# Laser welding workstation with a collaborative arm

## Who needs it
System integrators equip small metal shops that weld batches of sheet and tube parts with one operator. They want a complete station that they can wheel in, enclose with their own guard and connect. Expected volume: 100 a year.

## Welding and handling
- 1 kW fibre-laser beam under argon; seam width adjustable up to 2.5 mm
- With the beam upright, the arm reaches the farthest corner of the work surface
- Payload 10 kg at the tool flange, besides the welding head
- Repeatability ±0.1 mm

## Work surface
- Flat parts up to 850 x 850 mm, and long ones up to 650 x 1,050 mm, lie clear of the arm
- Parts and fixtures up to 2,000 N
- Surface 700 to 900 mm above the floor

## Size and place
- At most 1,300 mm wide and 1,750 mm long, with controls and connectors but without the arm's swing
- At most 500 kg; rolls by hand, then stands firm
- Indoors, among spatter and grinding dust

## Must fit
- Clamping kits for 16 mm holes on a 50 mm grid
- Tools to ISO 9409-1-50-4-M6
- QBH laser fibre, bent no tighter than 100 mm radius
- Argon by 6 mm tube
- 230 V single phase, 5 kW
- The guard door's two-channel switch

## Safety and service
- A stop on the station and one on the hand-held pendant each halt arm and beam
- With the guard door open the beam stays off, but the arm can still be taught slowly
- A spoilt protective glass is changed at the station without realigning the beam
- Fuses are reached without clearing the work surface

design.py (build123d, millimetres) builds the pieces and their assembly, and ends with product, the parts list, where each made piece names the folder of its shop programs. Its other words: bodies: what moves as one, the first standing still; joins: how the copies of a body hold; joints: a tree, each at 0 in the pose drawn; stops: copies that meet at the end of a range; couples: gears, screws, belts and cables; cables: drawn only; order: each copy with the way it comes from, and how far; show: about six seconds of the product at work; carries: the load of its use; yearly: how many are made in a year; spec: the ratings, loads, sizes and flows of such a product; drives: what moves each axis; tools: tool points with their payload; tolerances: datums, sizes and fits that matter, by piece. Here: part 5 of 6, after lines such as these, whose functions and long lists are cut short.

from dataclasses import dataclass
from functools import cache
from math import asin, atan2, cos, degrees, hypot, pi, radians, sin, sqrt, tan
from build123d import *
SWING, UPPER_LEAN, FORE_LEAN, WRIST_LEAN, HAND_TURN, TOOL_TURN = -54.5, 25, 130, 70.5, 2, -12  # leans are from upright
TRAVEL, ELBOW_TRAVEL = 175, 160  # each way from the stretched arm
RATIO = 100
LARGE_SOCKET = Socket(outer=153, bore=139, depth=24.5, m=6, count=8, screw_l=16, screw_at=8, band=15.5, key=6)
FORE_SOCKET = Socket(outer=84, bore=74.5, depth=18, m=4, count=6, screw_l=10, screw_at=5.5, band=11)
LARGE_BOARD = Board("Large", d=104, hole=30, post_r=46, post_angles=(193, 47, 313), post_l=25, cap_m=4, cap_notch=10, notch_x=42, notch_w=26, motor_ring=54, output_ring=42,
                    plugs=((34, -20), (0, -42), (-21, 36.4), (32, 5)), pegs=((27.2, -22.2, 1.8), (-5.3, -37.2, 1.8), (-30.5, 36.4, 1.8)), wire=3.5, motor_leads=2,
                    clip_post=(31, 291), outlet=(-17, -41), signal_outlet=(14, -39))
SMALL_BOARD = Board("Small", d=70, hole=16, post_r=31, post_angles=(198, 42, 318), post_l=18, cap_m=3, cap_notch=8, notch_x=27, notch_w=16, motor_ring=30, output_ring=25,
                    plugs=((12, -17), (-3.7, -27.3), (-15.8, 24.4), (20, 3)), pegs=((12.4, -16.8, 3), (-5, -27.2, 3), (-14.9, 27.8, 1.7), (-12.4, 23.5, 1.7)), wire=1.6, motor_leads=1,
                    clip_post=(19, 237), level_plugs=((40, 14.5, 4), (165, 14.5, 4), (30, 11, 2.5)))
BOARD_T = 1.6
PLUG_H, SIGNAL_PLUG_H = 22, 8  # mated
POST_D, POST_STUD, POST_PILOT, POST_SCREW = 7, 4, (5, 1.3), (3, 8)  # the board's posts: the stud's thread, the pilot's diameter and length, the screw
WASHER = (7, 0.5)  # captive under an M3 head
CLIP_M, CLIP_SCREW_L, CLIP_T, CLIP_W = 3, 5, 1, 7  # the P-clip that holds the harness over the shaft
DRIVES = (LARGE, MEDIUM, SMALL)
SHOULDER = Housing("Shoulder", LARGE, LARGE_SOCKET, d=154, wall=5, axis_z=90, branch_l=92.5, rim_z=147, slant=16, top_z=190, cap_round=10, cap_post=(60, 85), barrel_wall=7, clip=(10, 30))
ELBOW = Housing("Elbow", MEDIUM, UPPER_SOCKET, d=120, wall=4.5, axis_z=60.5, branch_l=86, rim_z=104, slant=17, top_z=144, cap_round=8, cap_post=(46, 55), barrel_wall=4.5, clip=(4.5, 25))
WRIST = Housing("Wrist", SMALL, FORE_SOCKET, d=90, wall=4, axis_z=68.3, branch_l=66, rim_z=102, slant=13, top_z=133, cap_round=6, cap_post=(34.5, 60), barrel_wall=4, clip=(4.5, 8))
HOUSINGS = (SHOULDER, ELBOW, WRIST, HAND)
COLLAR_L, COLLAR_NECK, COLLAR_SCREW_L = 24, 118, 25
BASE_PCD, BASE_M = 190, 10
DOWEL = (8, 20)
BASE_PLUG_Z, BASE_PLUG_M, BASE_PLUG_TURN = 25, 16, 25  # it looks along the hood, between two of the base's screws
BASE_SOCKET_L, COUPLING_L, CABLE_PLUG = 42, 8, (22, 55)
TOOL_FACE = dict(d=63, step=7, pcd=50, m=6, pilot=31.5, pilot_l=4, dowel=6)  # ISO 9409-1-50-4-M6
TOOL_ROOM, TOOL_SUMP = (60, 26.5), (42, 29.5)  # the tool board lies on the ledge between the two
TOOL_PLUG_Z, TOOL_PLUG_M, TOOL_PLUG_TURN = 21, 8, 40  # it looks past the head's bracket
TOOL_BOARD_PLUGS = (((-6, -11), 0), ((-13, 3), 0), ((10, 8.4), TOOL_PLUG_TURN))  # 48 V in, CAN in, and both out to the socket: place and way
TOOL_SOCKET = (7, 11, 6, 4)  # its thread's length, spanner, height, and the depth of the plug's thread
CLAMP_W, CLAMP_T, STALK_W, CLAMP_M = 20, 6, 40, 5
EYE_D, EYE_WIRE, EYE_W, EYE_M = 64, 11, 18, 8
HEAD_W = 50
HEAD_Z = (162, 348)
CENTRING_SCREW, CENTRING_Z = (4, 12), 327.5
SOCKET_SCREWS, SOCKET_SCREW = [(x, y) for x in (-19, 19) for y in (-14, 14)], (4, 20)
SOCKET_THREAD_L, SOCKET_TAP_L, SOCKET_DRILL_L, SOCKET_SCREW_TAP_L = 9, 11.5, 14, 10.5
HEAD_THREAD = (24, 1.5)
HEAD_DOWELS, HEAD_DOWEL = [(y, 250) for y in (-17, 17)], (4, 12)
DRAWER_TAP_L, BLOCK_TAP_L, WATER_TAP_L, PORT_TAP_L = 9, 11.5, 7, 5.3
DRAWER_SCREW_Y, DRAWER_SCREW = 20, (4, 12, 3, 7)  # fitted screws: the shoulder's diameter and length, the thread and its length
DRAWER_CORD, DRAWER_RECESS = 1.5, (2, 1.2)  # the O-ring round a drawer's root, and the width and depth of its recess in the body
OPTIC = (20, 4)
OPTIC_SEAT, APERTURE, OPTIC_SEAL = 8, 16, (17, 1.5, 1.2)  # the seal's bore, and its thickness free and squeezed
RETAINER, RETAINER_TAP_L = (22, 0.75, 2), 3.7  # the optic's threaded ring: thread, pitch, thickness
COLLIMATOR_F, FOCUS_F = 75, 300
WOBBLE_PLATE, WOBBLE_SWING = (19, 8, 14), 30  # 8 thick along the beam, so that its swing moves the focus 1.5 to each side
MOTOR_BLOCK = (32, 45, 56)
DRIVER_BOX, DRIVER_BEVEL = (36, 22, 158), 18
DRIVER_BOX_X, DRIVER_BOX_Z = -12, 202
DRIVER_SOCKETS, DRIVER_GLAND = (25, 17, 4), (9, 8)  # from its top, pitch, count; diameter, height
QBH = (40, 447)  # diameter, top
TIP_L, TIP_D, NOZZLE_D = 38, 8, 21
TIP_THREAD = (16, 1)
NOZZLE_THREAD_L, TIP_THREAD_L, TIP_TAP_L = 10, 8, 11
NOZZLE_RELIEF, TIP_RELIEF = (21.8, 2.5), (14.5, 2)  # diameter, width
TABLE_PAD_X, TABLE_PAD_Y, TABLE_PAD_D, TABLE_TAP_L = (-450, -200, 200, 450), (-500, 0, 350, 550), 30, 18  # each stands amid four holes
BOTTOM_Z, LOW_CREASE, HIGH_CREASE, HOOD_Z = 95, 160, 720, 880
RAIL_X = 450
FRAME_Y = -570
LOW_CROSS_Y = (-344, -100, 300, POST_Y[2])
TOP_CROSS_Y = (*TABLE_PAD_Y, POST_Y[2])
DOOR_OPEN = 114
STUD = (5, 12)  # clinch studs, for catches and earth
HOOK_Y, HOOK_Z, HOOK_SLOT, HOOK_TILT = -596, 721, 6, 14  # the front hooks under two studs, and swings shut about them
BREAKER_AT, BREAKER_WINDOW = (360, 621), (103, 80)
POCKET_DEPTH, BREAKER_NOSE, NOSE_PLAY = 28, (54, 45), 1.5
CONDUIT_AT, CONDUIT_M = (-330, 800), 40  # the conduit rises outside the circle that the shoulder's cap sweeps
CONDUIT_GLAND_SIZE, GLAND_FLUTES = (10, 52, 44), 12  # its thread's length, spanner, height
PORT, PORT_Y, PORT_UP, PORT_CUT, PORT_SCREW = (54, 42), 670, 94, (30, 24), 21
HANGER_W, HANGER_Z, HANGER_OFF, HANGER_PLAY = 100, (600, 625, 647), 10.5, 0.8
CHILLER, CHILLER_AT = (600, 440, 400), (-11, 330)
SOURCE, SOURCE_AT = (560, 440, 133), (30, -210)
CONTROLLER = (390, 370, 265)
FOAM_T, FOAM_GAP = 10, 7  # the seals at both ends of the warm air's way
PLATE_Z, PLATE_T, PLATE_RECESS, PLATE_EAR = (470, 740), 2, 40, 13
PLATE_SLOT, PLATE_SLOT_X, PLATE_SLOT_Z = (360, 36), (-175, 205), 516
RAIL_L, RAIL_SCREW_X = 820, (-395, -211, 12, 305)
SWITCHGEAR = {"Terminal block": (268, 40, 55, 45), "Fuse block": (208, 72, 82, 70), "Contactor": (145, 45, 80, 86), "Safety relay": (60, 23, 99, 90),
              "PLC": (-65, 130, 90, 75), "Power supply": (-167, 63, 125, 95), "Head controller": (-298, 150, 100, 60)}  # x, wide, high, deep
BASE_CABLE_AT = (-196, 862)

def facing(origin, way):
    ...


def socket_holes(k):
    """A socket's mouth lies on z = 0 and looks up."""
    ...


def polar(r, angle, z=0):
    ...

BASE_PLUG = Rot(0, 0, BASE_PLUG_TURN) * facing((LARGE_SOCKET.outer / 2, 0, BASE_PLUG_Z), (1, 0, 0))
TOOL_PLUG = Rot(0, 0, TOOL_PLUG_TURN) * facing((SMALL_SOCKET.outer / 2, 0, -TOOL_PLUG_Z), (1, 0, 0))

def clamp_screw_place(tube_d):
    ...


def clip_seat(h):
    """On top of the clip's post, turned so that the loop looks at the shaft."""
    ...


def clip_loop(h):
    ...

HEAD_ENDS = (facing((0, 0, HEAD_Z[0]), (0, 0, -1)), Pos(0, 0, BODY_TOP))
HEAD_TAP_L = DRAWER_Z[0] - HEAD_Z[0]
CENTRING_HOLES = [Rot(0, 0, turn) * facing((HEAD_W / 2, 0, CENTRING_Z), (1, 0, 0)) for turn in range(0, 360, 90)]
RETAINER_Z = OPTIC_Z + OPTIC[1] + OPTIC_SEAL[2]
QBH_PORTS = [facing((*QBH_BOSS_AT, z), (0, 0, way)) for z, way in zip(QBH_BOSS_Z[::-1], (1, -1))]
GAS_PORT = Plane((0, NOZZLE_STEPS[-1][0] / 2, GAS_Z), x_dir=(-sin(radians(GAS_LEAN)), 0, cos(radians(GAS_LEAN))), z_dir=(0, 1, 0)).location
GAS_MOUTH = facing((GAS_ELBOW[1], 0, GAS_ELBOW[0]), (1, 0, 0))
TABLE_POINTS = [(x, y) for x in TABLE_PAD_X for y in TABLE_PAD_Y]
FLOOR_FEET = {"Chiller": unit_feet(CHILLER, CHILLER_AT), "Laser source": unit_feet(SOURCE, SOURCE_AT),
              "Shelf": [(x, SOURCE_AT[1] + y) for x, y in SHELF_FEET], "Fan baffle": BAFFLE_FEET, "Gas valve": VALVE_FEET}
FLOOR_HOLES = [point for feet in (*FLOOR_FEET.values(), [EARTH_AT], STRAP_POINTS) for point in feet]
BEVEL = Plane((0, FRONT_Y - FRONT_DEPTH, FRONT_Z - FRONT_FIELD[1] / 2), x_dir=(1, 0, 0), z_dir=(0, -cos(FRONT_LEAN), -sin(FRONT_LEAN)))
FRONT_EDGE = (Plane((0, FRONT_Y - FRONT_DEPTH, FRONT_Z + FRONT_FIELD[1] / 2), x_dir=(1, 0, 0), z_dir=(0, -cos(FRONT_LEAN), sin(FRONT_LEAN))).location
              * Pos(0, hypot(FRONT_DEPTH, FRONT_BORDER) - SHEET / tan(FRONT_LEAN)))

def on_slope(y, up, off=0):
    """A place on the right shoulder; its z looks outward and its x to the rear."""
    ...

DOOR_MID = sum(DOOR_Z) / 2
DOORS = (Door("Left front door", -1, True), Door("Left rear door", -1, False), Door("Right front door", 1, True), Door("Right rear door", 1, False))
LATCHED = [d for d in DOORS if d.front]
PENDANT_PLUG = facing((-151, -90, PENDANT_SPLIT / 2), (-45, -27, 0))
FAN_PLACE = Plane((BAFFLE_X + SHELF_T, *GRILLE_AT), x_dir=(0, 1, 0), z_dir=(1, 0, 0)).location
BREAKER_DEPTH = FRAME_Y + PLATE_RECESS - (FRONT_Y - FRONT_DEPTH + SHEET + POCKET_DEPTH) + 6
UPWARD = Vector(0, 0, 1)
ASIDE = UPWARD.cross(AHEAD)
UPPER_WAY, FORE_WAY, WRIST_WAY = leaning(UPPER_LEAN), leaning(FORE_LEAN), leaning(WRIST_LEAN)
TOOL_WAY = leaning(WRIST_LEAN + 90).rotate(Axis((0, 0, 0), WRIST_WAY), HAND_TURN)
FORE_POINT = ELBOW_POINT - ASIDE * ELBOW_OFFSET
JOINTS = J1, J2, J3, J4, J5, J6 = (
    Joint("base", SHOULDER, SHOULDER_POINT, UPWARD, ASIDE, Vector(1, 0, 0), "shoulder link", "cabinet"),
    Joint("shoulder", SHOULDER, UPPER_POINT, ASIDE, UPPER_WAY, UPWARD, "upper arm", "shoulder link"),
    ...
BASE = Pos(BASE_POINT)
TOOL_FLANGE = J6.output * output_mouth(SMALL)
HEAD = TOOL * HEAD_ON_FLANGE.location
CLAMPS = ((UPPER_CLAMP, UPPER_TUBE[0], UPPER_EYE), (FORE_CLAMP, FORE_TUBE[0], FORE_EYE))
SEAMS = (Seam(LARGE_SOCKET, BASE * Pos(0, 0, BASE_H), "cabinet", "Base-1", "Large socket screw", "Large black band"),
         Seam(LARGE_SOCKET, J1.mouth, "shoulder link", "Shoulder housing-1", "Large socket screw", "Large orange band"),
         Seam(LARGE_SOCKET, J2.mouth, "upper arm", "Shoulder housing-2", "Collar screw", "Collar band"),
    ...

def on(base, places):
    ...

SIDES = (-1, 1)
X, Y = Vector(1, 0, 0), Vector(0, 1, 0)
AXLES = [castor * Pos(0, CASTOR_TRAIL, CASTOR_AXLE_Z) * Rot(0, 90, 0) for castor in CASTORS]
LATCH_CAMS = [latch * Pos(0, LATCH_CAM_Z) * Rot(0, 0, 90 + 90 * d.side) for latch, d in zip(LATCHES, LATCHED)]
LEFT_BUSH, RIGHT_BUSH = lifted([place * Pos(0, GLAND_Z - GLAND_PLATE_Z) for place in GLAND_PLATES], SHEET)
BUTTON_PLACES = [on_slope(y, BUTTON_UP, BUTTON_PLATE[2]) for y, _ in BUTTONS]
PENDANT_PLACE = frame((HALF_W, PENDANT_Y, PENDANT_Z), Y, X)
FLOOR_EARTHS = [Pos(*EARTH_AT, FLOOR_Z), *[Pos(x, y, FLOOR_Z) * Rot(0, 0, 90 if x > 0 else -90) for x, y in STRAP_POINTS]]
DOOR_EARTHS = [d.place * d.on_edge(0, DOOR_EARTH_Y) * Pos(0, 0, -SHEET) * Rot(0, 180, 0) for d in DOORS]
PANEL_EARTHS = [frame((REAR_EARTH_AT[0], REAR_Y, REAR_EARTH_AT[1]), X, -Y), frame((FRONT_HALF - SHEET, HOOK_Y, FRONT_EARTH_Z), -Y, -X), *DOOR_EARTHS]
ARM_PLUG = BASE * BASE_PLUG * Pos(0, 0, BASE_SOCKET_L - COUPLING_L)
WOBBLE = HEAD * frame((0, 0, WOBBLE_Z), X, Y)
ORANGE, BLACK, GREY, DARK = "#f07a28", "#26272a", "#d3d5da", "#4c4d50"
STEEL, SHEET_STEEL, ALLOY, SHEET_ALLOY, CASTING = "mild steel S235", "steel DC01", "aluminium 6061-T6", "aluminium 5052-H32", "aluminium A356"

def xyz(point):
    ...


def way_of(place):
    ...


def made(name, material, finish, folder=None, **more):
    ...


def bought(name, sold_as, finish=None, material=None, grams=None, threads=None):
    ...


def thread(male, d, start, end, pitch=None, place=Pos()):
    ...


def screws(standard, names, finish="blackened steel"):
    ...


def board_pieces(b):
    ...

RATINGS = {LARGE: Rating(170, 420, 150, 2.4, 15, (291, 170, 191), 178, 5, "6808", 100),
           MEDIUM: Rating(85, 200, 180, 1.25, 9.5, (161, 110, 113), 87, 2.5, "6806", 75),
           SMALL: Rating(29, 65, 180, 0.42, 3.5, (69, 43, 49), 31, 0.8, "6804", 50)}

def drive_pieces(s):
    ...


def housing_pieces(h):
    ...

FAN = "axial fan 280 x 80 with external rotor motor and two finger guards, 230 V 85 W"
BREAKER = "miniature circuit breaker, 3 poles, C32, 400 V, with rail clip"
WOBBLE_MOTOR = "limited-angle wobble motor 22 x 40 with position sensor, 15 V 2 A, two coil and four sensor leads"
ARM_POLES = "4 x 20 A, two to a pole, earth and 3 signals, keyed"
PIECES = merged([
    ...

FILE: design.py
    bought("Robot controller", "robot controller with 48 V 40 A supply, fused brake line, brake chopper, safeguard input and CAN, 230 V 500 W in the mean", "#9a9da3 paint", "steel", 15000),
    bought("Fan frame", FAN, "black paint", "aluminium", 2600), bought("Fan impeller", FAN, "black paint", "steel", 700),
    bought("Gas valve", "solenoid valve 2/2 for shield gas, 24 V 5 W, 6 mm tube", "brass", "brass", 220),
    bought("Earth tag", "ring terminal M5, 6 mm2", "tin", "copper"), bought("Toothed washer", "toothed lock washer DIN 6798 A 5.3", "zinc steel", "steel"),
    *[bought(name, "STUD M{}x{}".format(*STUD)) for name in ("Earth stud", "Catch stud")], bought("Earth nut", "ISO4032 M5"), bought("Slot grommet", "rubber edge grommet for 2 mm sheet", "black rubber", "rubber"),
    bought("Mounting rail", f"top-hat rail EN 60715 35 x 7.5, {RAIL_L} long", "zinc steel", "steel"),
    bought("Breaker", BREAKER, "#30343a plastic", "PA6", 360), bought("Breaker toggle", BREAKER, "#2a8fe0 plastic", "PA6"),
    bought("Terminal block", "rail terminal block for neutral and earth, 16 ways, 41 A, with rail clip", "grey plastic", "PA6", 160),
    bought("Fuse block", "fuse block, four 10 x 38 fuses of 20, 10, 10 and 4 A, 400 V, with rail clip", "grey plastic", "PA6", 280),
    bought("Contactor", "contactor, 4 poles, 40 A, with mirror contact, coil 24 V, with rail clip", "grey plastic", "PA6", 520),
    bought("Safety relay", "safety relay, two channels, with instant and delayed contacts, 24 V 3 W, with rail clip", "yellow plastic", "PA6", 200),
    bought("PLC", "PLC, 14 inputs, 10 outputs, Ethernet, 24 V 12 W, with rail clip", "#3f4c55 plastic", "PC-ABS", 460),
    bought("Power supply", "power supply 230 V to 24 V 10 A, with rail clip", "aluminium", "aluminium", 1000),
    bought("Head controller", "wobble head controller, 24 V in, 15 V 3 A out, RS-485 and ready contact, with rail clip", "black paint", "aluminium", 600),
    made("Table", STEEL, "blackened steel"), made("Adapter plate", STEEL, "blackened steel"),
    bought("Base dowel", f"ISO2338 {DOWEL[0]}x{DOWEL[1]}"), bought("Tool dowel", f"ISO2338 {TOOL_FACE['dowel']}x12"), bought("Head dowel", "ISO2338 {}x{}".format(*HEAD_DOWEL)),
    *[made(name, ALLOY, f"{BLACK} paint") for name in ("Base", "Shoulder collar", "Tool flange")],
    bought("Base connector", f"circular connector M{BASE_PLUG_M}x1.5, {ARM_POLES}", "nickel", "brass",
           threads=[thread(True, BASE_PLUG_M, 0, -9, 1.5), thread(True, BASE_PLUG_M, BASE_SOCKET_L - COUPLING_L, BASE_SOCKET_L, 1)]),
    bought("Arm plug", f"circular cable plug M{BASE_PLUG_M}x1 with cord grip, {ARM_POLES}", "blackened steel", "brass", 70, [thread(False, BASE_PLUG_M, 0.5, COUPLING_L, 1)]),
    bought("Tool connector", f"circular socket M{TOOL_PLUG_M}x1, 8 poles, keyed, 30 V 1.5 A, with leads", "nickel", "brass",
           threads=[thread(True, TOOL_PLUG_M, 0, -TOOL_SOCKET[0], 1), thread(False, TOOL_PLUG_M, TOOL_SOCKET[2], TOOL_SOCKET[2] - TOOL_SOCKET[3], 1)]),
    bought("Tool connector cap", f"sealing screw cap for sockets M{TOOL_PLUG_M}x1", "black plastic", "PA6", threads=[thread(True, TOOL_PLUG_M, 0, 0.5 - TOOL_SOCKET[3], 1)]),
    made("Tool board", "FR4", "green plastic"),
    made("Upper tube", "aluminium 6063-T6", f"{ORANGE} paint"), made("Forearm tube", "aluminium 6063-T6", f"{ORANGE} paint"), made("Elbow bend", CASTING, f"{ORANGE} paint"),
    *[made(f"{size} black band", "rubber EPDM", f"{BLACK} rubber", f"{size} seam band") for size in ("Large", "Small")],
    *[made(f"{s.name} orange band", "rubber EPDM", f"{ORANGE} rubber", f"{s.name} seam band") for s in DRIVES],
    *[made(name, "rubber EPDM", f"{BLACK} rubber") for name in ("Collar band", "Medium black band", "Forearm band")],
    made("Upper clamp", "aluminium 7075-T6", "chrome"), made("Forearm clamp", "aluminium 7075-T6", "chrome"),
    bought("Conduit eye", f"conduit guide eye, bore {EYE_D - 2 * EYE_WIRE}, M{EYE_M} stud", "chrome", "aluminium", threads=[thread(True, EYE_M, 0, -10)]),
    *map(board_pieces, (LARGE_BOARD, SMALL_BOARD)),
    *[bought(name, "button head screw M{}x{} with captive washer".format(*POST_SCREW), "zinc steel", "steel", threads=[thread(True, POST_SCREW[0], 0, WASHER[1] - POST_SCREW[1])])
      for name in ("Board screw", "Tool board screw")],
    *[bought(f"{h.name} clip post", f"female hexagon standoff M{CLIP_M} x {h.clip[1]}, brass", "brass", "brass", threads=[thread(False, CLIP_M, 0, h.clip[1])]) for h in (SHOULDER, ELBOW, WRIST)],

    *[bought(f"{size} harness clip", f"nylon P-clip {h.clip[0]}, for M{CLIP_M}", "white plastic", "PA6") for size, h in (("Wide", SHOULDER), ("Narrow", WRIST))],
    bought("Read head", "magnetic encoder read head, 3.3 V, SPI", "black plastic", "epoxy"),
    *map(housing_pieces, HOUSINGS), *map(drive_pieces, DRIVES),
    *[made(name, ALLOY, "aluminium") for name in ("Head pilot", "Head bracket", "Motor block", "Water block")],
    made("Head body", ALLOY, "aluminium", threads=[thread(False, HEAD_THREAD[0], 0, -HEAD_TAP_L, HEAD_THREAD[1], HEAD_ENDS[0])]), made("Socket plate", ALLOY, "aluminium"),
    made("Drawer", ALLOY, "#a01820 paint"), made("Focus drawer", ALLOY, "#a01820 paint"), bought("Drawer seal", f"O-ring 23 x {DRAWER_CORD}, FKM", "black rubber", "rubber FKM"),
    bought("Drawer screw", "fitted shoulder screw {} x {}, M{}".format(*DRAWER_SCREW), "stainless steel", "stainless steel",
           threads=[thread(True, DRAWER_SCREW[2], -DRAWER_SCREW[1], -DRAWER_SCREW[1] - DRAWER_SCREW[3])]),
    bought("Retaining ring", "lens retaining ring M{}x{}".format(*RETAINER), "black paint", "aluminium", threads=[thread(True, RETAINER[0], RETAINER_Z, RETAINER_Z + RETAINER[2], RETAINER[1])]),
    bought("Cover glass", f"fused silica cover glass {OPTIC[0]} x {OPTIC[1]}", "clear", "glass"),
    bought("Focus lens", f"fused silica lens {OPTIC[0]}, f {FOCUS_F}", "clear", "glass"),
    bought("Collimating lens", f"fused silica lens {OPTIC[0]}, f {COLLIMATOR_F}", "clear", "glass"),
    bought("Optic seal", f"silicone sealing ring {OPTIC_SEAL[0]} x {OPTIC[0]} x {OPTIC_SEAL[1]}", "white rubber", "silicone"),
    bought("Wobble motor", WOBBLE_MOTOR, "blackened steel", "steel", 70), bought("Wobble spindle", WOBBLE_MOTOR, "stainless steel", "stainless steel"),
    bought("Wobble plate", "fused silica window {} x {} x {}, coated".format(*WOBBLE_PLATE), "clear", "glass"),
    bought("Wobble driver", "closed-loop wobble motor driver in its case, with sensor supply and input, 15 V 3 A", "aluminium", "aluminium", 160),
    bought("Water plug", "screw plug M5 with seal", "nickel", "brass", threads=[thread(True, 5, 0, -4)]),
    bought("Tube fitting", "push-in fitting M5, 6 mm tube, straight, 10 bar", "nickel", "brass", threads=[thread(True, 5, 0, -4)]),
    *[bought(name, "swivel push-in elbow M5, 6 mm tube, 10 bar", "nickel", "brass", threads=[thread(True, 5, 0, -4)]) for name in ("Gas elbow", "Purge elbow")],
    bought("Purge plug", "blanking plug for push-in fittings", "black plastic", "PA6"),
    bought("Fibre socket", "QBH fibre socket with focusing ring of 3 each way, water jacket and conduit clamp", "chrome", "stainless steel", 420,
           [thread(True, HEAD_THREAD[0], HEAD_Z[1], HEAD_Z[1] - SOCKET_THREAD_L, HEAD_THREAD[1]), *[thread(False, 5, 0, -PORT_TAP_L, place=port) for port in QBH_PORTS]]),
    made("Nozzle tube", "stainless steel 304", "stainless steel", threads=[thread(True, HEAD_THREAD[0], HEAD_Z[0] + NOZZLE_RELIEF[1], HEAD_Z[0] + NOZZLE_THREAD_L, HEAD_THREAD[1]),
                                                                    thread(False, TIP_THREAD[0], TIP_L, TIP_L + TIP_TAP_L, TIP_THREAD[1])]),
    made("Nozzle tip", "copper", "nickel", threads=[thread(True, TIP_THREAD[0], TIP_L + TIP_RELIEF[1], TIP_L + TIP_THREAD_L, TIP_THREAD[1])]),
    screws("ISO4762", {"Castor screw": (8, 16), "Floor screw": (5, 8), "Controller screw": (5, 8), "Fan screw": (5, 10), "Earth screw": (5, 8), "Tray screw": (6, 20), "Hatch screw": (5, 8),
                       "Base screw": (BASE_M, 30)}, "zinc steel"),
    screws("ISO4762", {"Adapter screw": (12, 25), "Clamp screw": (CLAMP_M, 20), "Bracket screw": (TOOL_FACE["m"], 20), "Head screw": (4, 50),
                       "Motor block screw": (4, 50), "Wobble driver screw": (3, 30), "Water block screw": (3, 20)}),
    screws("ISO7380", {"Rear screw": (6, 20), "Electrical plate screw": (6, 20), "Rail screw": (5, 8)}, "zinc steel"),
    screws("ISO7380", {"Plate screw": (3, 6), "Front screw": (5, 8), "Cover screw": (3, 8), "Large cap screw": (LARGE_BOARD.cap_m, 12), "Small cap screw": (SMALL_BOARD.cap_m, 10),
                       "Clip screw": (CLIP_M, CLIP_SCREW_L)}),
    screws("ISO10642", {"Table screw": (8, 30), "Collar screw": (LARGE_SOCKET.m, COLLAR_SCREW_L), "Tube screw": (FORE_SOCKET.m, FORE_SOCKET.screw_l),
                        **{f"{s.name} socket screw": (s.socket.m, s.socket.screw_l) for s in DRIVES}}),
    screws("ISO4762", {"Socket plate screw": SOCKET_SCREW}, "stainless steel"),
    screws("ISO4026", {"Wobble set screw": (4, 5), "Centring screw": CENTRING_SCREW})])


# ================================================================ the product: copies, bodies and joins
def copies(name, count, before=0):
    return [f"{name}-{before + k + 1}" for k in range(count)]


def first(*names):
    return [f"{name}-1" for name in names]


def of(j, part, count=1):
    """One joint's copies of a part. S, B and H stand for the names of its drive, board and housing."""
    names = [part.format(S=other.drive.name, B=other.drive.board.name, H=other.housing.name) for other in JOINTS]
    k = JOINTS.index(j)
    return copies(names[k], count, names[:k].count(names[k]) * count)


def one(j, part):
    return of(j, part)[0]


def each(j, *parts):
    return [one(j, "{S} " + part) for part in parts]


def screws_of(seam):
    earlier = SEAMS[:SEAMS.index(seam)]
    return copies(seam.screw, seam.socket.count, sum(other.socket.count for other in earlier if other.screw == seam.screw))


def band_of(seam):
    return copies(seam.band, 1, sum(other.band == seam.band for other in SEAMS[:SEAMS.index(seam)]))[0]


def clip_of(j):
    """The harness clip's post, the clip, and their screws."""
    k = JOINTS.index(j)
    posts, clips = [*copies("Shoulder clip post", 2), "Elbow clip post-1", *copies("Wrist clip post", 3)], copies("Wide harness clip", 2) + copies("Narrow harness clip", 4)
    return posts[k], clips[k], *of(j, "Clip screw", 2)


def housing_side(j):
    return [*[one(j, part) for part in ("{H} housing", "{H} cap", "{H} gasket", "{B} driver board")],
            *each(j, "stator", "winding", "wave washer", "front flange", "bore ring", "shaft seal", "circular spline", "cross roller outer ring", "seam ring", "brake"),
            *of(j, "{S} bearing outer ring", 2), *of(j, "{S} reducer screw", j.drive.bolts[1]), *of(j, "{S} front screw", j.drive.front_bolts[1]), *of(j, "Read head", 2), *clip_of(j),
            *[copy for part in ("{S} brake screw", "{B} board post", "Board screw", "{H} cap post", "{B} cap screw") for copy in of(j, part, 3)]]


def output_side(j):
    return each(j, "flexspline", "cross roller inner ring", "output flange", "output shaft", "harness bush", "output shim", "output encoder ring") + of(j, "{S} output screw", j.drive.output_bolts[1])


def rotor_side(j):
    return each(j, "rotor shaft", "rotor", "shaft ring", "inner seal", "tail bush", "wave generator", "brake hub", "brake disc", "motor shim", "motor encoder ring") + of(j, "{S} bearing inner ring", 2)


OPTICS, DRAWERS = first("Cover glass", "Focus lens", "Collimating lens"), ["Drawer-1", "Focus drawer-1", "Drawer-2"]
LINKS = {"cabinet": [],
         "shoulder link": [],
         "upper arm": first("Shoulder collar", "Upper tube", "Upper clamp", "Clamp screw", "Conduit eye"),
         "forearm": first("Elbow bend", "Forearm tube", "Forearm clamp") + ["Clamp screw-2", "Conduit eye-2"],
         "wrist link": [],
         "hand link": [],
         "head": [*first("Tool flange", "Tool connector", "Tool connector cap", "Tool board", "Tool dowel", "Head pilot", "Head bracket", "Head body", "Motor block", "Wobble motor", "Wobble set screw", "Wobble driver",
                         "Water block", "Water plug", "Fibre socket", "Nozzle tube", "Nozzle tip", "Gas elbow", "Purge elbow", "Purge plug", "Head cover", "Socket plate"), *OPTICS, *DRAWERS,
                  *[copy for name, count in (("Tool board screw", 2), ("Bracket screw", 4), ("Head screw", 4), ("Drawer seal", 3), ("Optic seal", 3), ("Retaining ring", 3),
                                             ("Drawer screw", 6), ("Socket plate screw", 4), ("Centring screw", 4), ("Motor block screw", 2),
                                             ("Wobble driver screw", 2), ("Water block screw", 2), ("Tube fitting", 4), ("Head dowel", 2), ("Cover screw", 2)) for copy in copies(name, count)]]}


def link(body):
    return [*LINKS[body], *[copy for j in JOINTS if j.housing_body == body for copy in housing_side(j)],
            *[copy for j in JOINTS if j.output_body == body for copy in output_side(j)],
            *[copy for seam in SEAMS if seam.body == body for copy in (*screws_of(seam), band_of(seam))]]


def latch_of(d):
    k = LATCHED.index(d)
    return f"Latch-{k + 1}", f"Latch cam-{k + 1}", copies("Latch stud", 2, 2 * k), copies("Latch nut", 2, 2 * k)


def panel_earth(k):
    """Stud, tag, washer and nut of that place in PANEL_EARTHS."""
    return [f"Earth stud-{k + 1}", *[f"{name}-{len(FLOOR_EARTHS) + k + 1}" for name in ("Earth tag", "Toothed washer")], f"Earth nut-{k + 1}"]


def door_earth(d):
    return panel_earth(2 + DOORS.index(d))


def catches_of(d):
    return [] if d.front else copies("Catch stud", 2, 1 + DOORS.index(d))


def door_body(d):
    if not d.front:
        return [*first(d.name), *door_earth(d), *catches_of(d), *first("Door seal") * (d.side < 0)]
    latch, _, studs, nuts = latch_of(d)
    return [*first(d.name), *door_earth(d), latch, *studs, *nuts]


BODIES = {**{body: link(body) for body in LINKS}, **{j.rotor_body: rotor_side(j) for j in JOINTS},
          **{d.name.lower(): door_body(d) for d in DOORS}, **{f"{d.name.lower()} cam": [latch_of(d)[1]] for d in LATCHED},
          **{wheel.lower(): [wheel] for wheel in copies("Castor wheel", 4)}, "impeller": first("Fan impeller"), "wobble plate": first("Wobble spindle", "Wobble plate")}


def joined(how, host, *others):
    return [[other, host, how] for other in others]


def joint_joins(j):
    """The encoder rings are pushed on to their shims, and pull off when the brake is changed. Keys and pilots put rings and board back within 0.2 degrees; the joint's zero is then taught anew."""
    shaft, front = one(j, "{S} rotor shaft"), of(j, "{S} bearing outer ring", 2)[0]
    return [*joined("glue", one(j, "{H} housing"), *each(j, "stator"), one(j, "{H} gasket")),
            *joined("press", one(j, "{S} front flange"), *each(j, "shaft seal"), front),
            *joined("snap", one(j, "{S} front flange"), *each(j, "bore ring")), *joined("snap", shaft, *each(j, "shaft ring")),
            *joined("glue", shaft, *each(j, "rotor", "wave generator", "brake hub")), *joined("clamp", shaft, *each(j, "motor encoder ring")),
            *joined("press", shaft, *each(j, "tail bush"), *of(j, "{S} bearing inner ring", 2)), *joined("press", one(j, "{S} wave generator"), *each(j, "inner seal")),
            *joined("glue", one(j, "{S} cross roller outer ring"), *each(j, "seam ring")), *joined("press", one(j, "{S} output shaft"), *each(j, "harness bush")),
            *joined("glue", one(j, "{S} output shaft"), *each(j, "output flange")), *joined("clamp", one(j, "{S} output shaft"), *each(j, "output encoder ring")),
            *joined("solder", one(j, "{B} driver board"), *of(j, "Read head", 2))]


LOW_TUBES, TOP_TUBES = copies("Cross tube", len(LOW_CROSS_Y)), copies("Cross tube", len(TOP_CROSS_Y), len(LOW_CROSS_Y))
TABLE_PADS = copies("Table pad", len(TABLE_POINTS))
RAIL_UNITS = [*first("Breaker", "Terminal block", "Fuse block"), *copies("Contactor", 2), *copies("Safety relay", 2), *first("PLC", "Power supply", "Head controller")]


def side_welds(k, hand):
    posts, panel, rear = [f"Frame post-{k + 2 * n}" for n in range(3)], f"{hand} side panel-1", f"{hand} rear side-1"
    stays = copies("Shell stay", 3, 3 * k - 3)
    return [*joined("weld", f"Bottom rail-{k}", *LOW_TUBES, *posts, f"Corner pad-{k}", f"Corner pad-{k + 2}", "Floor-1", panel, rear),
            *joined("weld", f"Top rail-{k}", *TOP_TUBES, *posts, *stays), *joined("weld", panel, *stays),
            *joined("weld", LOW_TUBES[0], f"Corner pad-{k}"), *joined("weld", LOW_TUBES[-1], f"Corner pad-{k + 2}"),
            *joined("weld", panel, f"{hand} corner post-1", *copies(f"{hand} sill", 2)), *joined("weld", f"Mullion-{k}", *copies(f"{hand} sill", 2)),
            *joined("weld", rear, "Hood-1"), *joined("weld", f"{hand} corner post-1", f"Gland plate-{k}"),
            *joined("crimp", f"Top rail-{k}", *copies("Tray nut", 2, 2 * k - 2)), *joined("press", f"{hand} corner post-1", f"Catch stud-{k}"),
            *joined("crimp", posts[0], *copies("Post nut", 2, 2 * k - 2)), *joined("crimp", posts[2], *copies("Post nut", 3, 3 * k + 1)),
            *joined("glue", f"Light bar-{k}", f"{hand} corner post-1", f"Light diffuser-{k}")]  # by double-sided tape


JOINS = [*side_welds(1, "Left"), *side_welds(2, "Right"), *joined("weld", "Floor-1", *LOW_TUBES[:-1]), *joined("weld", "Hood-1", *copies("Top rail", 2)),
         *[[pad, f"Top rail-{1 + (x > 0)}" if abs(x) == RAIL_X else TOP_TUBES[TABLE_PAD_Y.index(y)], "weld"] for pad, (x, y) in zip(TABLE_PADS, TABLE_POINTS)],
         ["Pendant hanger-1", "Right side panel-1", "weld"], ["Breaker pocket-1", "Front panel-1", "weld"], ["Pendant shell-1", "Pendant hanger-1", "rests"],
         ["Blanking plug-1", "Gland plate-1", "press"], ["Cable bush-1", "Gland plate-2", "press"], ["Arm cable bush-1", "Hood-1", "press"],
         ["Front seal clip-1", "Front panel-1", "clamp"], ["Front seal-1", "Front seal clip-1", "glue"], ["Door seal-1", "Left rear door-1", "glue"], ["Fan seal-1", "Chiller-1", "glue"], ["Front filter-1", "Front panel-1", "magnet"], ["Rear filter-1", "Rear panel-1", "magnet"],
         *[[stud, f"{d.name}-1", "press"] for d in DOORS for stud in (*(latch_of(d)[2] if d.front else catches_of(d)), door_earth(d)[0])], *joined("clamp", "Mounting rail-1", *RAIL_UNITS),
         *joined("press", "Floor-1", *copies("Floor nut", len(FLOOR_HOLES)), *copies("Front nut", 3)), *joined("press", "Shelf-1", *copies("Shelf nut", 4)), *joined("press", "Fan duct-1", *copies("Duct nut", 4)),
         *joined("press", "Electrical plate-1", *copies("Rail nut", len(RAIL_SCREW_X))), *joined("press", "Spatter tray-1", *copies("Hatch nut", 4)),
         *joined("press", "Electrical plate-1", *copies("Slot grommet", 2)), ["Earth stud-1", "Rear panel-1", "press"], ["Earth stud-2", "Front panel-1", "press"],
         *joined("press", "Right side panel-1", *copies("Plate nut", 4)), *joined("press", "Right rear side-1", *copies("Plate nut", 2, 4)),
         *joined("press", "Adapter plate-1", *copies("Base dowel", 2)), ["Tool dowel-1", "Tool flange-1", "press"], *joined("press", "Head bracket-1", *copies("Head dowel", 2)),
         ["Upper tube-1", "Shoulder collar-1", "glue"], ["Forearm tube-1", "Elbow bend-1", "glue"],  # their other ends are only screwed, so that each joint comes off by itself
         ["Wobble plate-1", "Wobble spindle-1", "glue"],
         ["Upper clamp-1", "Upper tube-1", "clamp"], ["Forearm clamp-1", "Forearm tube-1", "clamp"],
         *[[band_of(seam), seam.host, "press"] for seam in SEAMS], ["Purge plug-1", "Purge elbow-1", "press"],
         *[join for j in JOINTS for join in joint_joins(j)]]


# ================================================================ the product: joints and drives
def hinge(name, carrier, moves, point, axis, **more):
    return {"name": name, "type": "hinge", "on": carrier, "moves": moves, "at": xyz(point), "axis": xyz(axis), **more}


# Each axis: its positive way, where it stands from the stretched arm, and its travel each way.
# These are the bare arm's ranges; the controller narrows them where table, cabinet, conduit or the long head are in the way
AXES = {J1: (UPWARD, SWING, TRAVEL), J2: (ASIDE, UPPER_LEAN, TRAVEL), J3: (ASIDE, FORE_LEAN - UPPER_LEAN, ELBOW_TRAVEL),
        J4: (ASIDE, WRIST_LEAN - FORE_LEAN, TRAVEL), J5: (WRIST_WAY, HAND_TURN, TRAVEL), J6: (-TOOL_WAY, TOOL_TURN, TRAVEL)}
RIDING = (J1, J2)  # these two housings turn about their outputs


def arm_hinges(j):
    axis, stands, travel = AXES[j]
    carrier, moves = (j.output_body, j.housing_body) if j in RIDING else (j.housing_body, j.output_body)
    return [hinge(j.name, carrier, moves, j.point, axis, range=[-travel - stands, travel - stands]), hinge(j.rotor_body, j.housing_body, j.rotor_body, j.point, axis)]


def door_hinges(d):
    name = d.name.lower()
    swing = hinge(name, "cabinet", name, (*d.pivot, DOOR_MID), UPWARD * -d.side * d.way, range=[0, DOOR_OPEN], holds_by="hand")
    if not d.front:
        before = DOORS[DOORS.index(d) - 1].name.lower()
        return [swing | {"after": {f"{before} latch": 90, before: 90}}]  # once the front door is open, only the magnet on the mullion keeps it shut
    latch, cam = latch_of(d)[:2]
    place = LATCH_CAMS[LATCHED.index(d)]
    return [swing | {"after": {f"{name} latch": 90}}, hinge(f"{name} latch", name, f"{name} cam", place.position, X, range=[0, 90], holds_by=[cam, latch])]


HINGES = [*[h for j in JOINTS for h in arm_hinges(j)], *[h for d in DOORS for h in door_hinges(d)],
          *[hinge(wheel.lower(), "cabinet", wheel.lower(), axle.position, X) for wheel, axle in zip(copies("Castor wheel", 4), AXLES)],
          hinge("fan", "cabinet", "impeller", FAN_PLACE.position, X), hinge("wobble", "head", "wobble plate", WOBBLE.position, way_of(WOBBLE), range=[-WOBBLE_SWING, WOBBLE_SWING])]
COUPLES = [{"follows": j.rotor_body, "drive": j.name, "ratio": RATIO if j in RIDING else -RATIO, "between": each(j, "wave generator", "flexspline"), "unit": True} for j in JOINTS]
MOTORS = [*[{"joint": j.name, "by": each(j, "stator", "rotor"), "rated": r.rated, "peak": r.peak, "speed": r.speed, "brake": True} for j in JOINTS for r in [RATINGS[j.drive]]],
          {"joint": "fan", "by": first("Fan frame", "Fan impeller"), "rated": 0.2, "peak": 0.3, "speed": 15000},
          {"joint": "wobble", "by": first("Wobble motor", "Wobble spindle"), "rated": 0.01, "peak": 0.04, "speed": 9000}]


# ================================================================ the product: order of assembly
def put(names, way=None, travel=60, **more):
    step = {"put": [names] if isinstance(names, str) else list(names)}
    return step | ({"from": xyz(way), "travel": travel} if way is not None else {}) | more


def by_way(names, *moves):
    return put(names, path=[xyz(move) for move in moves])


def screwed(names, places, travel=40):
    """Screws that don't lie alike go in one at a time."""
    return [put(name, way_of(place), travel) for name, place in zip(names, places)]


def group(name, *steps):
    return {"group": name, "steps": list(steps)}


def joint_group(j):
    """The stator, and then rotor and reducer as one module, go in at the output's end; brake and board at the cap's."""
    s, up, down, n = j.drive, j.cap_way, -j.cap_way, j.name
    inner, outer, heads = of(j, "{S} bearing inner ring", 2), of(j, "{S} bearing outer ring", 2), of(j, "Read head", 2)
    post, clip, low_screw, top_screw = clip_of(j)
    return [group(f"{n} front flange", put(each(j, "front flange")), put([inner[0], outer[0]], up, 20), put(each(j, "bore ring"), up, 10)),
            group(f"{n} wave generator", put(each(j, "wave generator")), put(each(j, "inner seal"), down, 15)),
            group(f"{n} rotor", put(each(j, "rotor shaft")), put(each(j, "rotor"), up, 90), put(each(j, "tail bush"), up, 20), put([inner[1], outer[1]], up, 50),
                  put(f"@{n} front flange", down, 40), put(each(j, "shaft ring"), down, 30), put(each(j, "shaft seal"), down, 30), put(f"@{n} wave generator", down, 30),
                  put(each(j, "circular spline", "flexspline", "cross roller outer ring", "cross roller inner ring"), down, 50), put(of(j, "{S} front screw", s.front_bolts[1]), up, 100)),
            group(f"{n} output", put(each(j, "output flange")), put(each(j, "output shaft"), up, 40), put(each(j, "harness bush"), down, 30)),
            group(f"{n} board", put(of(j, "{B} driver board")), put(heads[0], down, 10), put(heads[1], up, 10), put(post, up, 10), put(low_screw, down, 10)),
            group(f"{n} joint", put(of(j, "{H} housing")), put(each(j, "stator", "winding"), down, 90), put(each(j, "wave washer"), down, 100), put(f"@{n} rotor", down, 130),
                  put(of(j, "{S} reducer screw", s.bolts[1]), down, 50), put(each(j, "seam ring"), down, 40), put(f"@{n} output", down, 170),
                  put(of(j, "{S} output screw", s.output_bolts[1]), down, 30), put(each(j, "brake", "brake disc", "brake hub"), up, 100), put(of(j, "{S} brake screw", 3), up, 100),
                  put(of(j, "{B} board post", 3), up, 100), put(each(j, "motor shim"), up, 80), put(each(j, "motor encoder ring"), up, 80), put(f"@{n} board", up, 80), put(of(j, "Board screw", 3), up, 80),
                  put(each(j, "output shim"), up, 80), put(each(j, "output encoder ring"), up, 80), put(clip, up, 60), put(top_screw, up, 60), put(of(j, "{H} cap post", 3), up, 100))]


def close_seam(seam):
    return [*screwed(screws_of(seam), on(seam.mouth, socket_holes(seam.socket)), 30), put(band_of(seam), in_place="opened")]


def close_cap(j):
    return [put(of(j, "{H} gasket"), j.cap_way, 90), put(of(j, "{H} cap"), j.cap_way, 90), put(of(j, "{B} cap screw", 3), j.cap_way, 30)]


def side_steps(side, hand):
    k, out = 1 + (side > 0), X * side
    return [group(f"{hand} post", put(f"{hand} corner post-1"), put(f"Gland plate-{k}", -Y), put(f"Catch stud-{k}", out, 15)),
            group(f"{hand} side", put(f"{hand} side panel-1"), put(copies(f"{hand} sill", 2), -out), put(f"Mullion-{k}", -out), put(f"@{hand} post", -Y)),
            put(copies("Shell stay", 3, 3 * k - 3), out), put(f"@{hand} side", out, 150), put(f"{hand} rear side-1", out, 150)]


def earth_steps(k):
    stud, *rest = panel_earth(k)
    way = PANEL_EARTHS[k].z_axis.direction
    return [put(stud, -way, 20), *[put(name, way, 20) for name in rest]]


def door_steps(d):
    """Pivot screws and latch are fitted from inside, while the top is open."""
    k, out = DOORS.index(d), X * d.side
    hung = [by_way(f"Pivot screw-{2 * k + n}", UPWARD * 20 * way, Y * 60 * d.way, out * -130, UPWARD * 700) for n, way in ((1, 1), (2, -1))]
    fitted = [put(latch_of(d)[2], out, 15)] if d.front else [put(catches_of(d), Y, 15), *[put("Door seal-1", X, 30)] * (d.side < 0)]
    leaf = [put(f"Door washer-{k + 1}", out, 30), group(d.name, put(f"{d.name}-1"), *earth_steps(2 + k), *fitted), put(f"@{d.name}", out), *hung]
    if not d.front:
        return leaf
    latch, cam, _, nuts = latch_of(d)
    return [*leaf, *[by_way(names, out * -130, Y * -60, UPWARD * 500) for names in ([latch, cam], nuts)]]


def floor_screws(name, under_tube=False):
    names = list(FLOOR_FEET)
    feet = copies("Floor screw", len(FLOOR_FEET[name]), sum(len(FLOOR_FEET[other]) for other in names[:names.index(name)]))
    return by_way(feet, UPWARD * 450, -Y * 130, UPWARD * 300) if under_tube else put(feet, UPWARD, 20)


SLOPE_WAY = Vector(way_of(on_slope(0, 0)))
FRAME_STEPS = [put("Bottom rail-1"), put(LOW_TUBES, X), put("Bottom rail-2", X), put(copies("Corner pad", 4), -UPWARD),
               group("floor", put("Floor-1"), put(copies("Floor nut", len(FLOOR_HOLES)), -UPWARD, 10), put(copies("Front nut", 3), -BEVEL.z_dir, 8)),
               put("@floor", UPWARD), put(copies("Frame post", 6), UPWARD),
               put(copies("Top rail", 2), UPWARD), put(TOP_TUBES, UPWARD), put(TABLE_PADS, UPWARD), *side_steps(-1, "Left"), *side_steps(1, "Right"), put("Hood-1", Y, 300), put("Pendant hanger-1", X),
               put(copies("Tray nut", 4), UPWARD, 25), put(copies("Post nut", 4), -Y, 17), put(copies("Post nut", 6, 4), Y, 25), put(copies("Plate nut", 6), -SLOPE_WAY, 8),
               put(copies("Castor fork", 4) + copies("Castor wheel", 4), -UPWARD), put(copies("Castor screw", 16), -UPWARD, 20),
               *[step for k in range(1, 5) for step in (group(f"foot {k}", put(f"Levelling foot-{k}"), put(f"Foot nut-{k}", UPWARD, 50)), put(f"@foot {k}", -UPWARD, 50))]]
INSIDE_STEPS = [*[put(copies(name, len(FLOOR_EARTHS)), UPWARD, 20) for name in ("Earth tag", "Toothed washer", "Earth screw")], put("Gas valve-1", Y, 300), floor_screws("Gas valve"),
                group("chiller", put("Chiller-1"), put("Fan seal-1", -X, 20)), by_way("@chiller", UPWARD * 10, -Y * 1400), floor_screws("Chiller", under_tube=True),
                group("duct", put("Fan duct-1"), put(copies("Duct nut", 4), -X, 10)),
                group("fan", put("Fan baffle-1"), put("@duct", -X), put(first("Fan frame", "Fan impeller"), X), put(copies("Fan screw", 4), X, 20)),
                by_way("@fan", -X * FOAM_T, UPWARD * 50, -X * 300), floor_screws("Fan baffle"), put("Laser source-1", -Y, 750), floor_screws("Laser source"),
                group("shelf", put("Shelf-1"), put(copies("Shelf nut", 4), -UPWARD, 10)), by_way("@shelf", UPWARD * 140, -Y * 750), floor_screws("Shelf", under_tube=True), put("Robot controller-1", -Y, 750), by_way(copies("Controller screw", 4), UPWARD * 290, -Y * 750),
                group("rail", put("Mounting rail-1"), *[put(name, -X, RAIL_L + 100) for name in RAIL_UNITS[1:]], put(first("Breaker", "Breaker toggle"), X, 100)),
                group("plate", put("Electrical plate-1"), put(copies("Rail nut", len(RAIL_SCREW_X)), Y, 10)),
                put("@plate", -Y, 120), put(copies("Slot grommet", 2), -Y), put(copies("Electrical plate screw", 4), -Y, 25), put("@rail", -Y, 150), put(copies("Rail screw", len(RAIL_SCREW_X)), -Y, 100)]
SHELL_STEPS = [*[by_way(f"Light bar-{k}", Y * 130, X * -120 * side, UPWARD * 600) for k, side in enumerate(SIDES, 1)],
               put(copies("Light diffuser", 2), -Y, 15), put(first("Blanking plug", "Cable bush", "Arm cable bush"), -Y, 15),
               put("Conduit gland-1", UPWARD), put("Conduit gland nut-1", -UPWARD, 20), put("Button plate-1", SLOPE_WAY), put("Service port-1", SLOPE_WAY),
               put(copies("Plate screw", 6), SLOPE_WAY, 15), put([*first("Start button", "Emergency stop"), *copies("Push button", 3)], SLOPE_WAY),
               *[by_way(name, -SLOPE_WAY * 32, UPWARD * -80, -X * 150, Y * 60, UPWARD * 300) for name in copies("Large button nut", 2) + copies("Small button nut", 3)],
               put("Door magnet-1", -X, 30), put("Door magnet-2", X, 30), *[step for d in DOORS[::-1] for step in door_steps(d)],
               group("rear", put("Rear panel-1"), *earth_steps(0), put("Rear filter-1", -Y, 20),
                     put(first("Mains inlet", "Gas inlet", "Interlock socket"), Y), put(first("Mains inlet nut", "Gas inlet nut", "Interlock nut"), -Y, 25)),
               put("@rear", Y), put(copies("Rear screw", 6), Y, 25),
               group("tray", put("Spatter tray-1"), put(copies("Hatch nut", 4), UPWARD, 10), put("Hatch cover-1", -UPWARD, 10), put(copies("Hatch screw", 4), -UPWARD, 20)),
               put("@tray", UPWARD, 140), put(copies("Tray screw", 4), UPWARD, 40), put("Table-1", UPWARD, 120), put(copies("Table screw", len(TABLE_POINTS)), UPWARD, 40),
               # The front goes on last, as it comes off for the fuses: three screws from outside, a swing about its hooks, and down
               group("front", put("Front panel-1"), put("Breaker pocket-1", Y), *earth_steps(1), put("Front filter-1", Y), put(first("Front seal clip", "Front seal"), FRONT_EDGE.y_axis.direction, 15)),
               put("@front", turn={"at": [0, HOOK_Y, HOOK_Z], "axis": [1, 0, 0], "angle": -HOOK_TILT}, path=[xyz((UPWARD * -20).rotate(Axis.X, -HOOK_TILT)), xyz(-Y * 100)]),
               put(copies("Front screw", 3), BEVEL.z_dir, 15),
               by_way(first("Pendant shell", "Pendant bezel", "Pendant screen", "Screen tape", "Pendant stop", "Pendant key", "Pendant plug"), UPWARD * (HANGER_Z[2] - HANGER_Z[1]), X * 60)]
ARM_STEPS = [put("Adapter plate-1", UPWARD), put(copies("Adapter screw", 4), UPWARD), put(copies("Base dowel", 2), UPWARD, 30),
             group("base", put("Base-1"), put("Base connector-1", way_of(ARM_PLUG), 20)), put("@base", UPWARD), put(copies("Base screw", 4), UPWARD, 80), put("Arm plug-1", way_of(ARM_PLUG), 20),
             *[step for j in JOINTS for step in joint_group(j)],
             put("@base joint", UPWARD), *close_seam(SEAMS[0]), put("@shoulder joint", ASIDE), *close_seam(SEAMS[1]),
             put("Shoulder collar-1", UPPER_WAY), put("Upper tube-1", UPPER_WAY), *close_seam(SEAMS[2]),
             put("Upper clamp-1", UPPER_WAY, 200), put("@elbow joint", UPPER_WAY), *close_seam(SEAMS[3]), put("Elbow bend-1", -ASIDE), *close_seam(SEAMS[4]),
             put("Forearm tube-1", FORE_WAY), *close_seam(SEAMS[5]), put("Forearm clamp-1", FORE_WAY, 360), put("@wrist 1 joint", FORE_WAY), *close_seam(SEAMS[6]),
             put("@wrist 2 joint", ASIDE), *close_seam(SEAMS[7]), put("@wrist 3 joint", WRIST_WAY), *close_seam(SEAMS[8]),
             group("tool flange", put("Tool flange-1"), put("Tool board-1", -TOOL_WAY, 40), put(copies("Tool board screw", 2), -TOOL_WAY, 40),
                   *[put(name, way_of(TOOL_FLANGE * TOOL_PLUG), 20) for name in first("Tool connector", "Tool connector cap")]),
             put("@tool flange", TOOL_WAY), *close_seam(SEAMS[9]), *[step for j in JOINTS for step in close_cap(j)],
             *screwed(copies("Clamp screw", 2), [clamp * clamp_screw_place(d) for clamp, d, _ in CLAMPS]),
             *[put(eye, clamp.x_axis.direction, 20) for eye, (clamp, _, _) in zip(copies("Conduit eye", 2), CLAMPS)]]
HEAD_FRONT, HEAD_SIDE, HEAD_UP = (axis.direction for axis in (HEAD.x_axis, HEAD.y_axis, HEAD.z_axis))
HEAD_STEPS = [put(first("Tool dowel", "Head pilot"), TOOL_WAY, 20), put("Head bracket-1", TOOL_WAY, 20), put(copies("Bracket screw", 4), TOOL_WAY, 45), put(copies("Head dowel", 2), HEAD_FRONT, 15),
              *[group(f"drawer {k}", put(tongue), *[put(name, HEAD_UP, 20) for name in (optic, f"Optic seal-{k}", f"Retaining ring-{k}")], put(f"Drawer seal-{k}", -HEAD_FRONT, 45))
                for k, (tongue, optic) in enumerate(zip(DRAWERS, OPTICS), 1)],
              group("wobble", put(first("Wobble motor", "Wobble spindle")), put("Wobble plate-1", -HEAD_SIDE, 10)),
              group("head", put("Head body-1"), *[put(f"@drawer {k}", HEAD_FRONT) for k in (1, 2, 3)], put(copies("Drawer screw", 6), HEAD_FRONT, 25),
                    put("Socket plate-1", HEAD_UP, 20), put(copies("Socket plate screw", 4), HEAD_UP, 30), *screwed(copies("Centring screw", 4), on(HEAD, CENTRING_HOLES), 20),
                    put("Motor block-1", HEAD_SIDE), put(copies("Motor block screw", 2), HEAD_SIDE, 70), put("@wobble", HEAD_SIDE, 90),
                    put("Wobble set screw-1", HEAD_FRONT, 20), put("Wobble driver-1", HEAD_SIDE), put(copies("Wobble driver screw", 2), HEAD_SIDE),
                    put("Water block-1", -HEAD_SIDE), put(copies("Water block screw", 2), -HEAD_SIDE), put("Water plug-1", HEAD_FRONT, 10), put(copies("Tube fitting", 2), HEAD_UP, 10),
                    put("Fibre socket-1", HEAD_UP), put("Tube fitting-3", HEAD_UP, 10), put("Tube fitting-4", -HEAD_UP, 10),
                    put("Nozzle tube-1", -HEAD_UP), put("Nozzle tip-1", -HEAD_UP), put("Gas elbow-1", HEAD_SIDE, 10), put("Purge elbow-1", -HEAD_SIDE, 10), put("Purge plug-1", HEAD_UP, 10)),
              put("@head", HEAD_FRONT), put(copies("Head screw", 4), HEAD_FRONT, 70), put("Head cover-1", HEAD_FRONT, 20), put(copies("Cover screw", 2), HEAD_FRONT, 20)]


# ================================================================ the product: cables and hoses
def rounded_run(corners, radius):
    """Both ends of each bend in a run of (body, corner), as (body, point, way)."""
    points = [point for _, point in corners]
    ways = [(b - a).normalized() for a, b in zip(points, points[1:])]
    room = [(b - a).length * (0.98 if k in (0, len(ways) - 1) else 0.49) for k, (a, b) in enumerate(zip(points, points[1:]))]
    run = [(*corners[0], ways[0])]
    for (body, point), a, b, before, after in zip(corners[1:], ways, ways[1:], room, room[1:]):
        back = min(radius * tan(radians(a.get_angle(b)) / 2), before, after)
        run += [(body, point - a * back, a), (body, point + b * back, b)] if back > 0.2 else [(body, point, a)]
    return run + [(*corners[-1], ways[-1])]


def cable(d, colour, run):
    return {"d": d, "finish": f"{colour} rubber", "through": [[body, xyz(point), xyz(way)] for body, point, way in run]}


def wire(d, colour, corners):
    return cable(d, colour, rounded_run(corners, 4 * d))


def loom(d, colours, corners):
    """Wires that lie together all the way, in a braided sleeve where they pass a shaft."""
    run, count = rounded_run(corners, 4 * d), max(3, len(colours))
    offsets = [Plane(run[0][1], z_dir=run[0][2]).x_dir * 0.52 * d / sin(pi / count)]
    for (_, _, a), (_, _, b) in zip(run, run[1:]):
        offsets.append(offsets[-1].rotate(Axis((0, 0, 0), a.cross(b)), a.get_angle(b)) if a.cross(b).length > 0.001 else offsets[-1])
    return [cable(d, colour, [(body, point + off.rotate(Axis((0, 0, 0), way), 360 / count * k), way) for (body, point, way), off in zip(run, offsets)]) for k, colour in enumerate(colours)]


def via(body, place, *points):
    return [(body, (place * Pos(point)).position) for point in points]


def from_plug(j, plug, x, y, d, high=None):
    """Out of one of the board's plugs, and over to a place on the board's plan."""
    b, top = j.drive.board, j.drive.board_z + BOARD_T
    px, py = (*b.plugs, b.outlet, b.signal_outlet)[plug]
    high = high or top + 3.2 * d + (PLUG_H if plug != 3 and not b.level_plugs else SIGNAL_PLUG_H)
    if plug >= len(b.level_plugs):
        return via(j.housing_body, j.frame, (px, py, top), (px, py, high), (x, y, high))
    angle, reach, low = b.level_plugs[plug]
    out = lambda by, z: Vector(px, py, z) + polar(by, angle).position
    return via(j.housing_body, j.frame, out(0, top + low), *([(x, y, top + low)] if plug == 0 else [out(reach, top + low), out(reach + 6, high), (x, y, high)]))


def riser_x(h):
    return h.drive.stator_d / 2 + h.barrel_wall + 2 * h.drive.board.wire


def out_by_branch(j, d):
    h = j.housing
    return from_plug(j, 0, riser_x(h), 0, d) + via(j.housing_body, j.frame, (riser_x(h), 0, h.axis_z))


def out_by_shaft(j, d, plug=1):
    """Through the clip, and down the shaft through its bush."""
    loop = (clip_seat(j.housing) * clip_loop(j.housing)).position
    if j.housing is SHOULDER:  # plug, clip and shaft stand in one line
        return from_plug(j, plug, 0, 0, d, loop.Z)
    before = loop + Vector(loop.X, loop.Y).normalized() * (CLIP_W / 2 + 2 * d)
    return from_plug(j, plug, before.X, before.Y, d, loop.Z) + via(j.housing_body, j.frame, (0, 0, loop.Z))


def motor_leads(j):
    s, x = j.drive, riser_x(j.housing) + 1
    return loom(s.lead_d, ("yellow", "blue", "brown") * s.board.motor_leads,
                from_plug(j, 2, x, s.lead_hole, s.lead_d) + via(j.housing_body, j.frame, (x, s.lead_hole, s.lead_z), (sqrt((s.stator_d / 2 - s.stack_rim) ** 2 - s.lead_hole ** 2), s.lead_hole, s.lead_z)))


def brake_leads(j):
    s, x, y, z = j.drive, riser_x(j.housing), -j.drive.lead_hole, j.drive.deck_z + j.drive.brake_t / 3
    return loom(1.3, ("white", "grey"), from_plug(j, 3, x, y, 1.3) + via(j.housing_body, j.frame, (x, y, z), (sqrt(s.brake_d ** 2 / 4 - y ** 2), y, z)))


HEAVY, LIGHT_WIRE = LARGE_BOARD.wire, SMALL_BOARD.wire
SINGLE, DOUBLED = ("red", "black", "purple"), ("red", "red", "black", "black", "purple")

(TOOL_IN, _), _, (TOOL_OUT, _) = TOOL_BOARD_PLUGS
TOOL_WIRE_Z = BOARD_T + 3 - TOOL_ROOM[1]
HARNESS = [(HEAVY, DOUBLED, via("cabinet", BASE * BASE_PLUG, (0, 0, -9), (0, 0, -LARGE_SOCKET.outer / 2)) + out_by_shaft(J1, HEAVY)[::-1]),
           (HEAVY, DOUBLED, out_by_branch(J1, HEAVY) + out_by_shaft(J2, HEAVY)[::-1]),
           (HEAVY, SINGLE, out_by_branch(J2, HEAVY) + out_by_branch(J3, HEAVY)[::-1]),
           (LIGHT_WIRE, DOUBLED, out_by_shaft(J4, LIGHT_WIRE) + out_by_branch(J5, LIGHT_WIRE)[::-1]),
           (LIGHT_WIRE, DOUBLED, out_by_shaft(J5, LIGHT_WIRE) + out_by_branch(J6, LIGHT_WIRE)[::-1]),
           (LIGHT_WIRE, DOUBLED, out_by_shaft(J6, LIGHT_WIRE) + via("head", TOOL_FLANGE, *[(x, y, TOOL_WIRE_Z) for x, y in ((0, 0), (22, 0), (22, TOOL_IN[1]), TOOL_IN)]))]
FORE_POWER, FORE_SIGNALS = (loom(LIGHT_WIRE, DOUBLED, out_by_branch(J4, LIGHT_WIRE) + [("forearm", FORE_POINT)] + out_by_shaft(J3, LIGHT_WIRE, plug)[::-1]) for plug in (4, 5))
TOOL_LEADS = loom(1, ("brown", "blue", "white", "black"), via("head", TOOL_FLANGE, polar(hypot(*TOOL_OUT) + 4, TOOL_PLUG_TURN, TOOL_WIRE_Z).position) + via("head", TOOL_FLANGE * TOOL_PLUG, (0, 0, -TOOL_SOCKET[0])))
ARM_CABLES = [*TOOL_LEADS, *FORE_POWER[:-1], FORE_SIGNALS[-1], *[lead for span in HARNESS for lead in loom(*span)], *[lead for j in JOINTS for lead in (*motor_leads(j), *brake_leads(j))]]

UPPER_EYE_POINT, FORE_EYE_POINT = ((clamp * Pos(eye, 0, 0)).position for clamp, _, eye in CLAMPS)
CONDUIT = [("cabinet", Vector(*CONDUIT_AT, HOOD_Z - 10), UPWARD), ("cabinet", Vector(*CONDUIT_AT, HOOD_Z + CONDUIT_GLAND_SIZE[2]), UPWARD), ("cabinet", Vector(-275, 790, 1065), Vector(4, -2, 9)),
           ("upper arm", UPPER_EYE_POINT, UPPER_WAY), ("upper arm", Vector(-143, 458, 1607), Vector(2, -5, 7)), ("forearm", Vector(-108, 328, 1668), Vector(3, -10, -1)),
           ("forearm", FORE_EYE_POINT, FORE_WAY), ("forearm", Vector(79, -13, 1388), Vector(5, -5, -5)), ("forearm", Vector(160, -90, 1355), Vector(7, -6, 1)),
           ("head", Vector(285, -194, 1410), Vector(7, -6, 1)), ("head", (HEAD * Pos(0, 0, QBH[1])).position, -HEAD_UP), ("head", (HEAD * Pos(0, 0, QBH[1] - 30)).position, -HEAD_UP)]
CONDUIT = [(body, point, way.normalized()) for body, point, way in CONDUIT]
SIGNAL_EXIT = ("head", Vector(262, -174, 1384), Vector(7, -5, 1).normalized())  # the wobble driver's cable cuts the conduit's last bend
RAIL_Y, BEHIND_Y = FRAME_Y + PLATE_RECESS - 30, FRAME_Y + PLATE_RECESS + 50
RAIL_SIZES = SWITCHGEAR | {"Breaker": (BREAKER_AT[0], BREAKER_NOSE[0], 82, BREAKER_DEPTH)}


def indoors(*points):
    return via("cabinet", Pos(), *points)


def terminal(name, shift, end):
    x, _, height, _ = RAIL_SIZES[name]
    return Vector(x + shift, RAIL_Y, BREAKER_AT[1] + end * height / 2)


def jumper(d, colour, a, a_shift, b, b_shift, rise):
    """From one unit on the rail to another, over their tops; or under them, in front of the feeds."""
    side, ahead = (1, Vector()) if rise > 0 else (-1, Y * -12)
    start, end, z = terminal(a, a_shift, side) + ahead, terminal(b, b_shift, side) + ahead, BREAKER_AT[1] + rise
    return wire(d, colour, indoors(start, (start.X, start.Y, z), (end.X, end.Y, z), end))


def feed(name, shift, *points):
    """Down from a unit on the rail, back through the plate's slot and on into the cabinet."""
    start = terminal(name, shift, -1)
    return indoors(start, (start.X, RAIL_Y, PLATE_SLOT_Z), (start.X, BEHIND_Y, PLATE_SLOT_Z), *points)


def to_controller(name, shift):
    x = terminal(name, shift, -1).X
    return feed(name, shift)[:-1] + indoors((x, SOURCE_AT[1] - CONTROLLER[1] / 2, PLATE_SLOT_Z))


def overhead(name, shift, z, *points):
    """A feed that rises again behind the plate."""
    return feed(name, shift, (terminal(name, shift, -1).X, BEHIND_Y, z), *points)


def to_button(name, shift, k, depth, z):
    """Under the top rail, and up between it and the shell."""
    place = BUTTON_PLACES[k]
    back, bend = (place * Pos(0, 0, -depth)).position, (place * Pos(0, 0, -44)).position
    return overhead(name, shift, z, (330, bend.Y, z), (bend.X, bend.Y, z), bend, back)


def to_source(name, shift, z, x, y):
    """Over the shelf's foot, and down to the laser source's back."""
    return feed(name, shift, (terminal(name, shift, -1).X, BEHIND_Y, z), (x, BEHIND_Y, z), (x, y, 315), (x, y, 200), (SOURCE_BACK, y, 200))


def tag_end(place, on=0):
    return (place * Pos(0, -20 - on, 3.2)).position


def door_strap(d):
    """From the floor up to the door's hinged edge, where it twists as the door swings."""
    floor, leaf = FLOOR_EARTHS[1 + DOORS.index(d)], DOOR_EARTHS[DOORS.index(d)]
    up, down = tag_end(floor, 25), tag_end(leaf, 35)
    return wire(3, "green", indoors(tag_end(floor), up, (up.X, up.Y, down.Z)) + [(d.name.lower(), down), (d.name.lower(), tag_end(leaf))])


def to_head(d, colour, start, slot, *ends, bend=25, along=CONDUIT[2:-2]):
    """Up to the gland, along inside the conduit and out to the head."""
    off = Vector(8, 0, 0).rotate(Axis.Z, 72 * slot)
    below = indoors(CONDUIT[0][1] + off - UPWARD * (170 + 14 * slot), CONDUIT[0][1] + off)
    return cable(d, colour, rounded_run(start + below, bend) + along + [("head", (HEAD * Pos(point)).position, Vector(way_of(HEAD * facing(point, way)))) for point, way in ends])


def down_to(port, length):
    """Beside the fibre socket, down into a fitting."""
    x, y, z = port.position
    return ((x, y / 2 - 9, QBH[1] + 12), (0, -1, -4)), ((x, y + 2, HEAD_Z[1]), (0, 0, -1)), ((x, y, z + length), (0, 0, -1))


SOURCE_BACK, CONTROLLER_BACK = SOURCE_AT[0] - SOURCE[0] / 2, SOURCE_AT[1] + CONTROLLER[1] / 2
CHILLER_FRONT, CHILLER_BACK = (CHILLER_AT[1] + side * CHILLER[1] / 2 for side in SIDES)
BUSH_POINT, PLUG_END = RIGHT_BUSH.position, (ARM_PLUG * Pos(0, 0, CABLE_PLUG[1])).position
PLUG_BEND = (BASE_CABLE_AT[0], PLUG_END.Y + (BASE_CABLE_AT[0] - PLUG_END.X) * tan(radians(BASE_PLUG_TURN)), PLUG_END.Z)
PENDANT_END = PENDANT_PLACE * PENDANT_PLUG * Pos(0, 0, 42)
DRIVER_TOP = (DRIVER_BOX_X, HEAD_W / 2 + MOTOR_BLOCK[1] + DRIVER_BOX[1] / 2, DRIVER_BOX_Z + DRIVER_BOX[2] + DRIVER_GLAND[1])
PORT_END = on_slope(PORT_Y, PORT_UP + 4, -18).position
FRONT_TAG = tag_end(PANEL_EARTHS[1])
GAS_END = GAS_PORT * GAS_MOUTH
# The coil's pair, and the position sensor's supply, return and two signals
WOBBLE_LEADS = [(1.5, "red", -3, -2), (1.5, "black", -3, 2), *[(1, colour, 0.5, 1.6 * k - 2.4) for k, colour in enumerate(("orange", "grey", "white", "brown"))]]
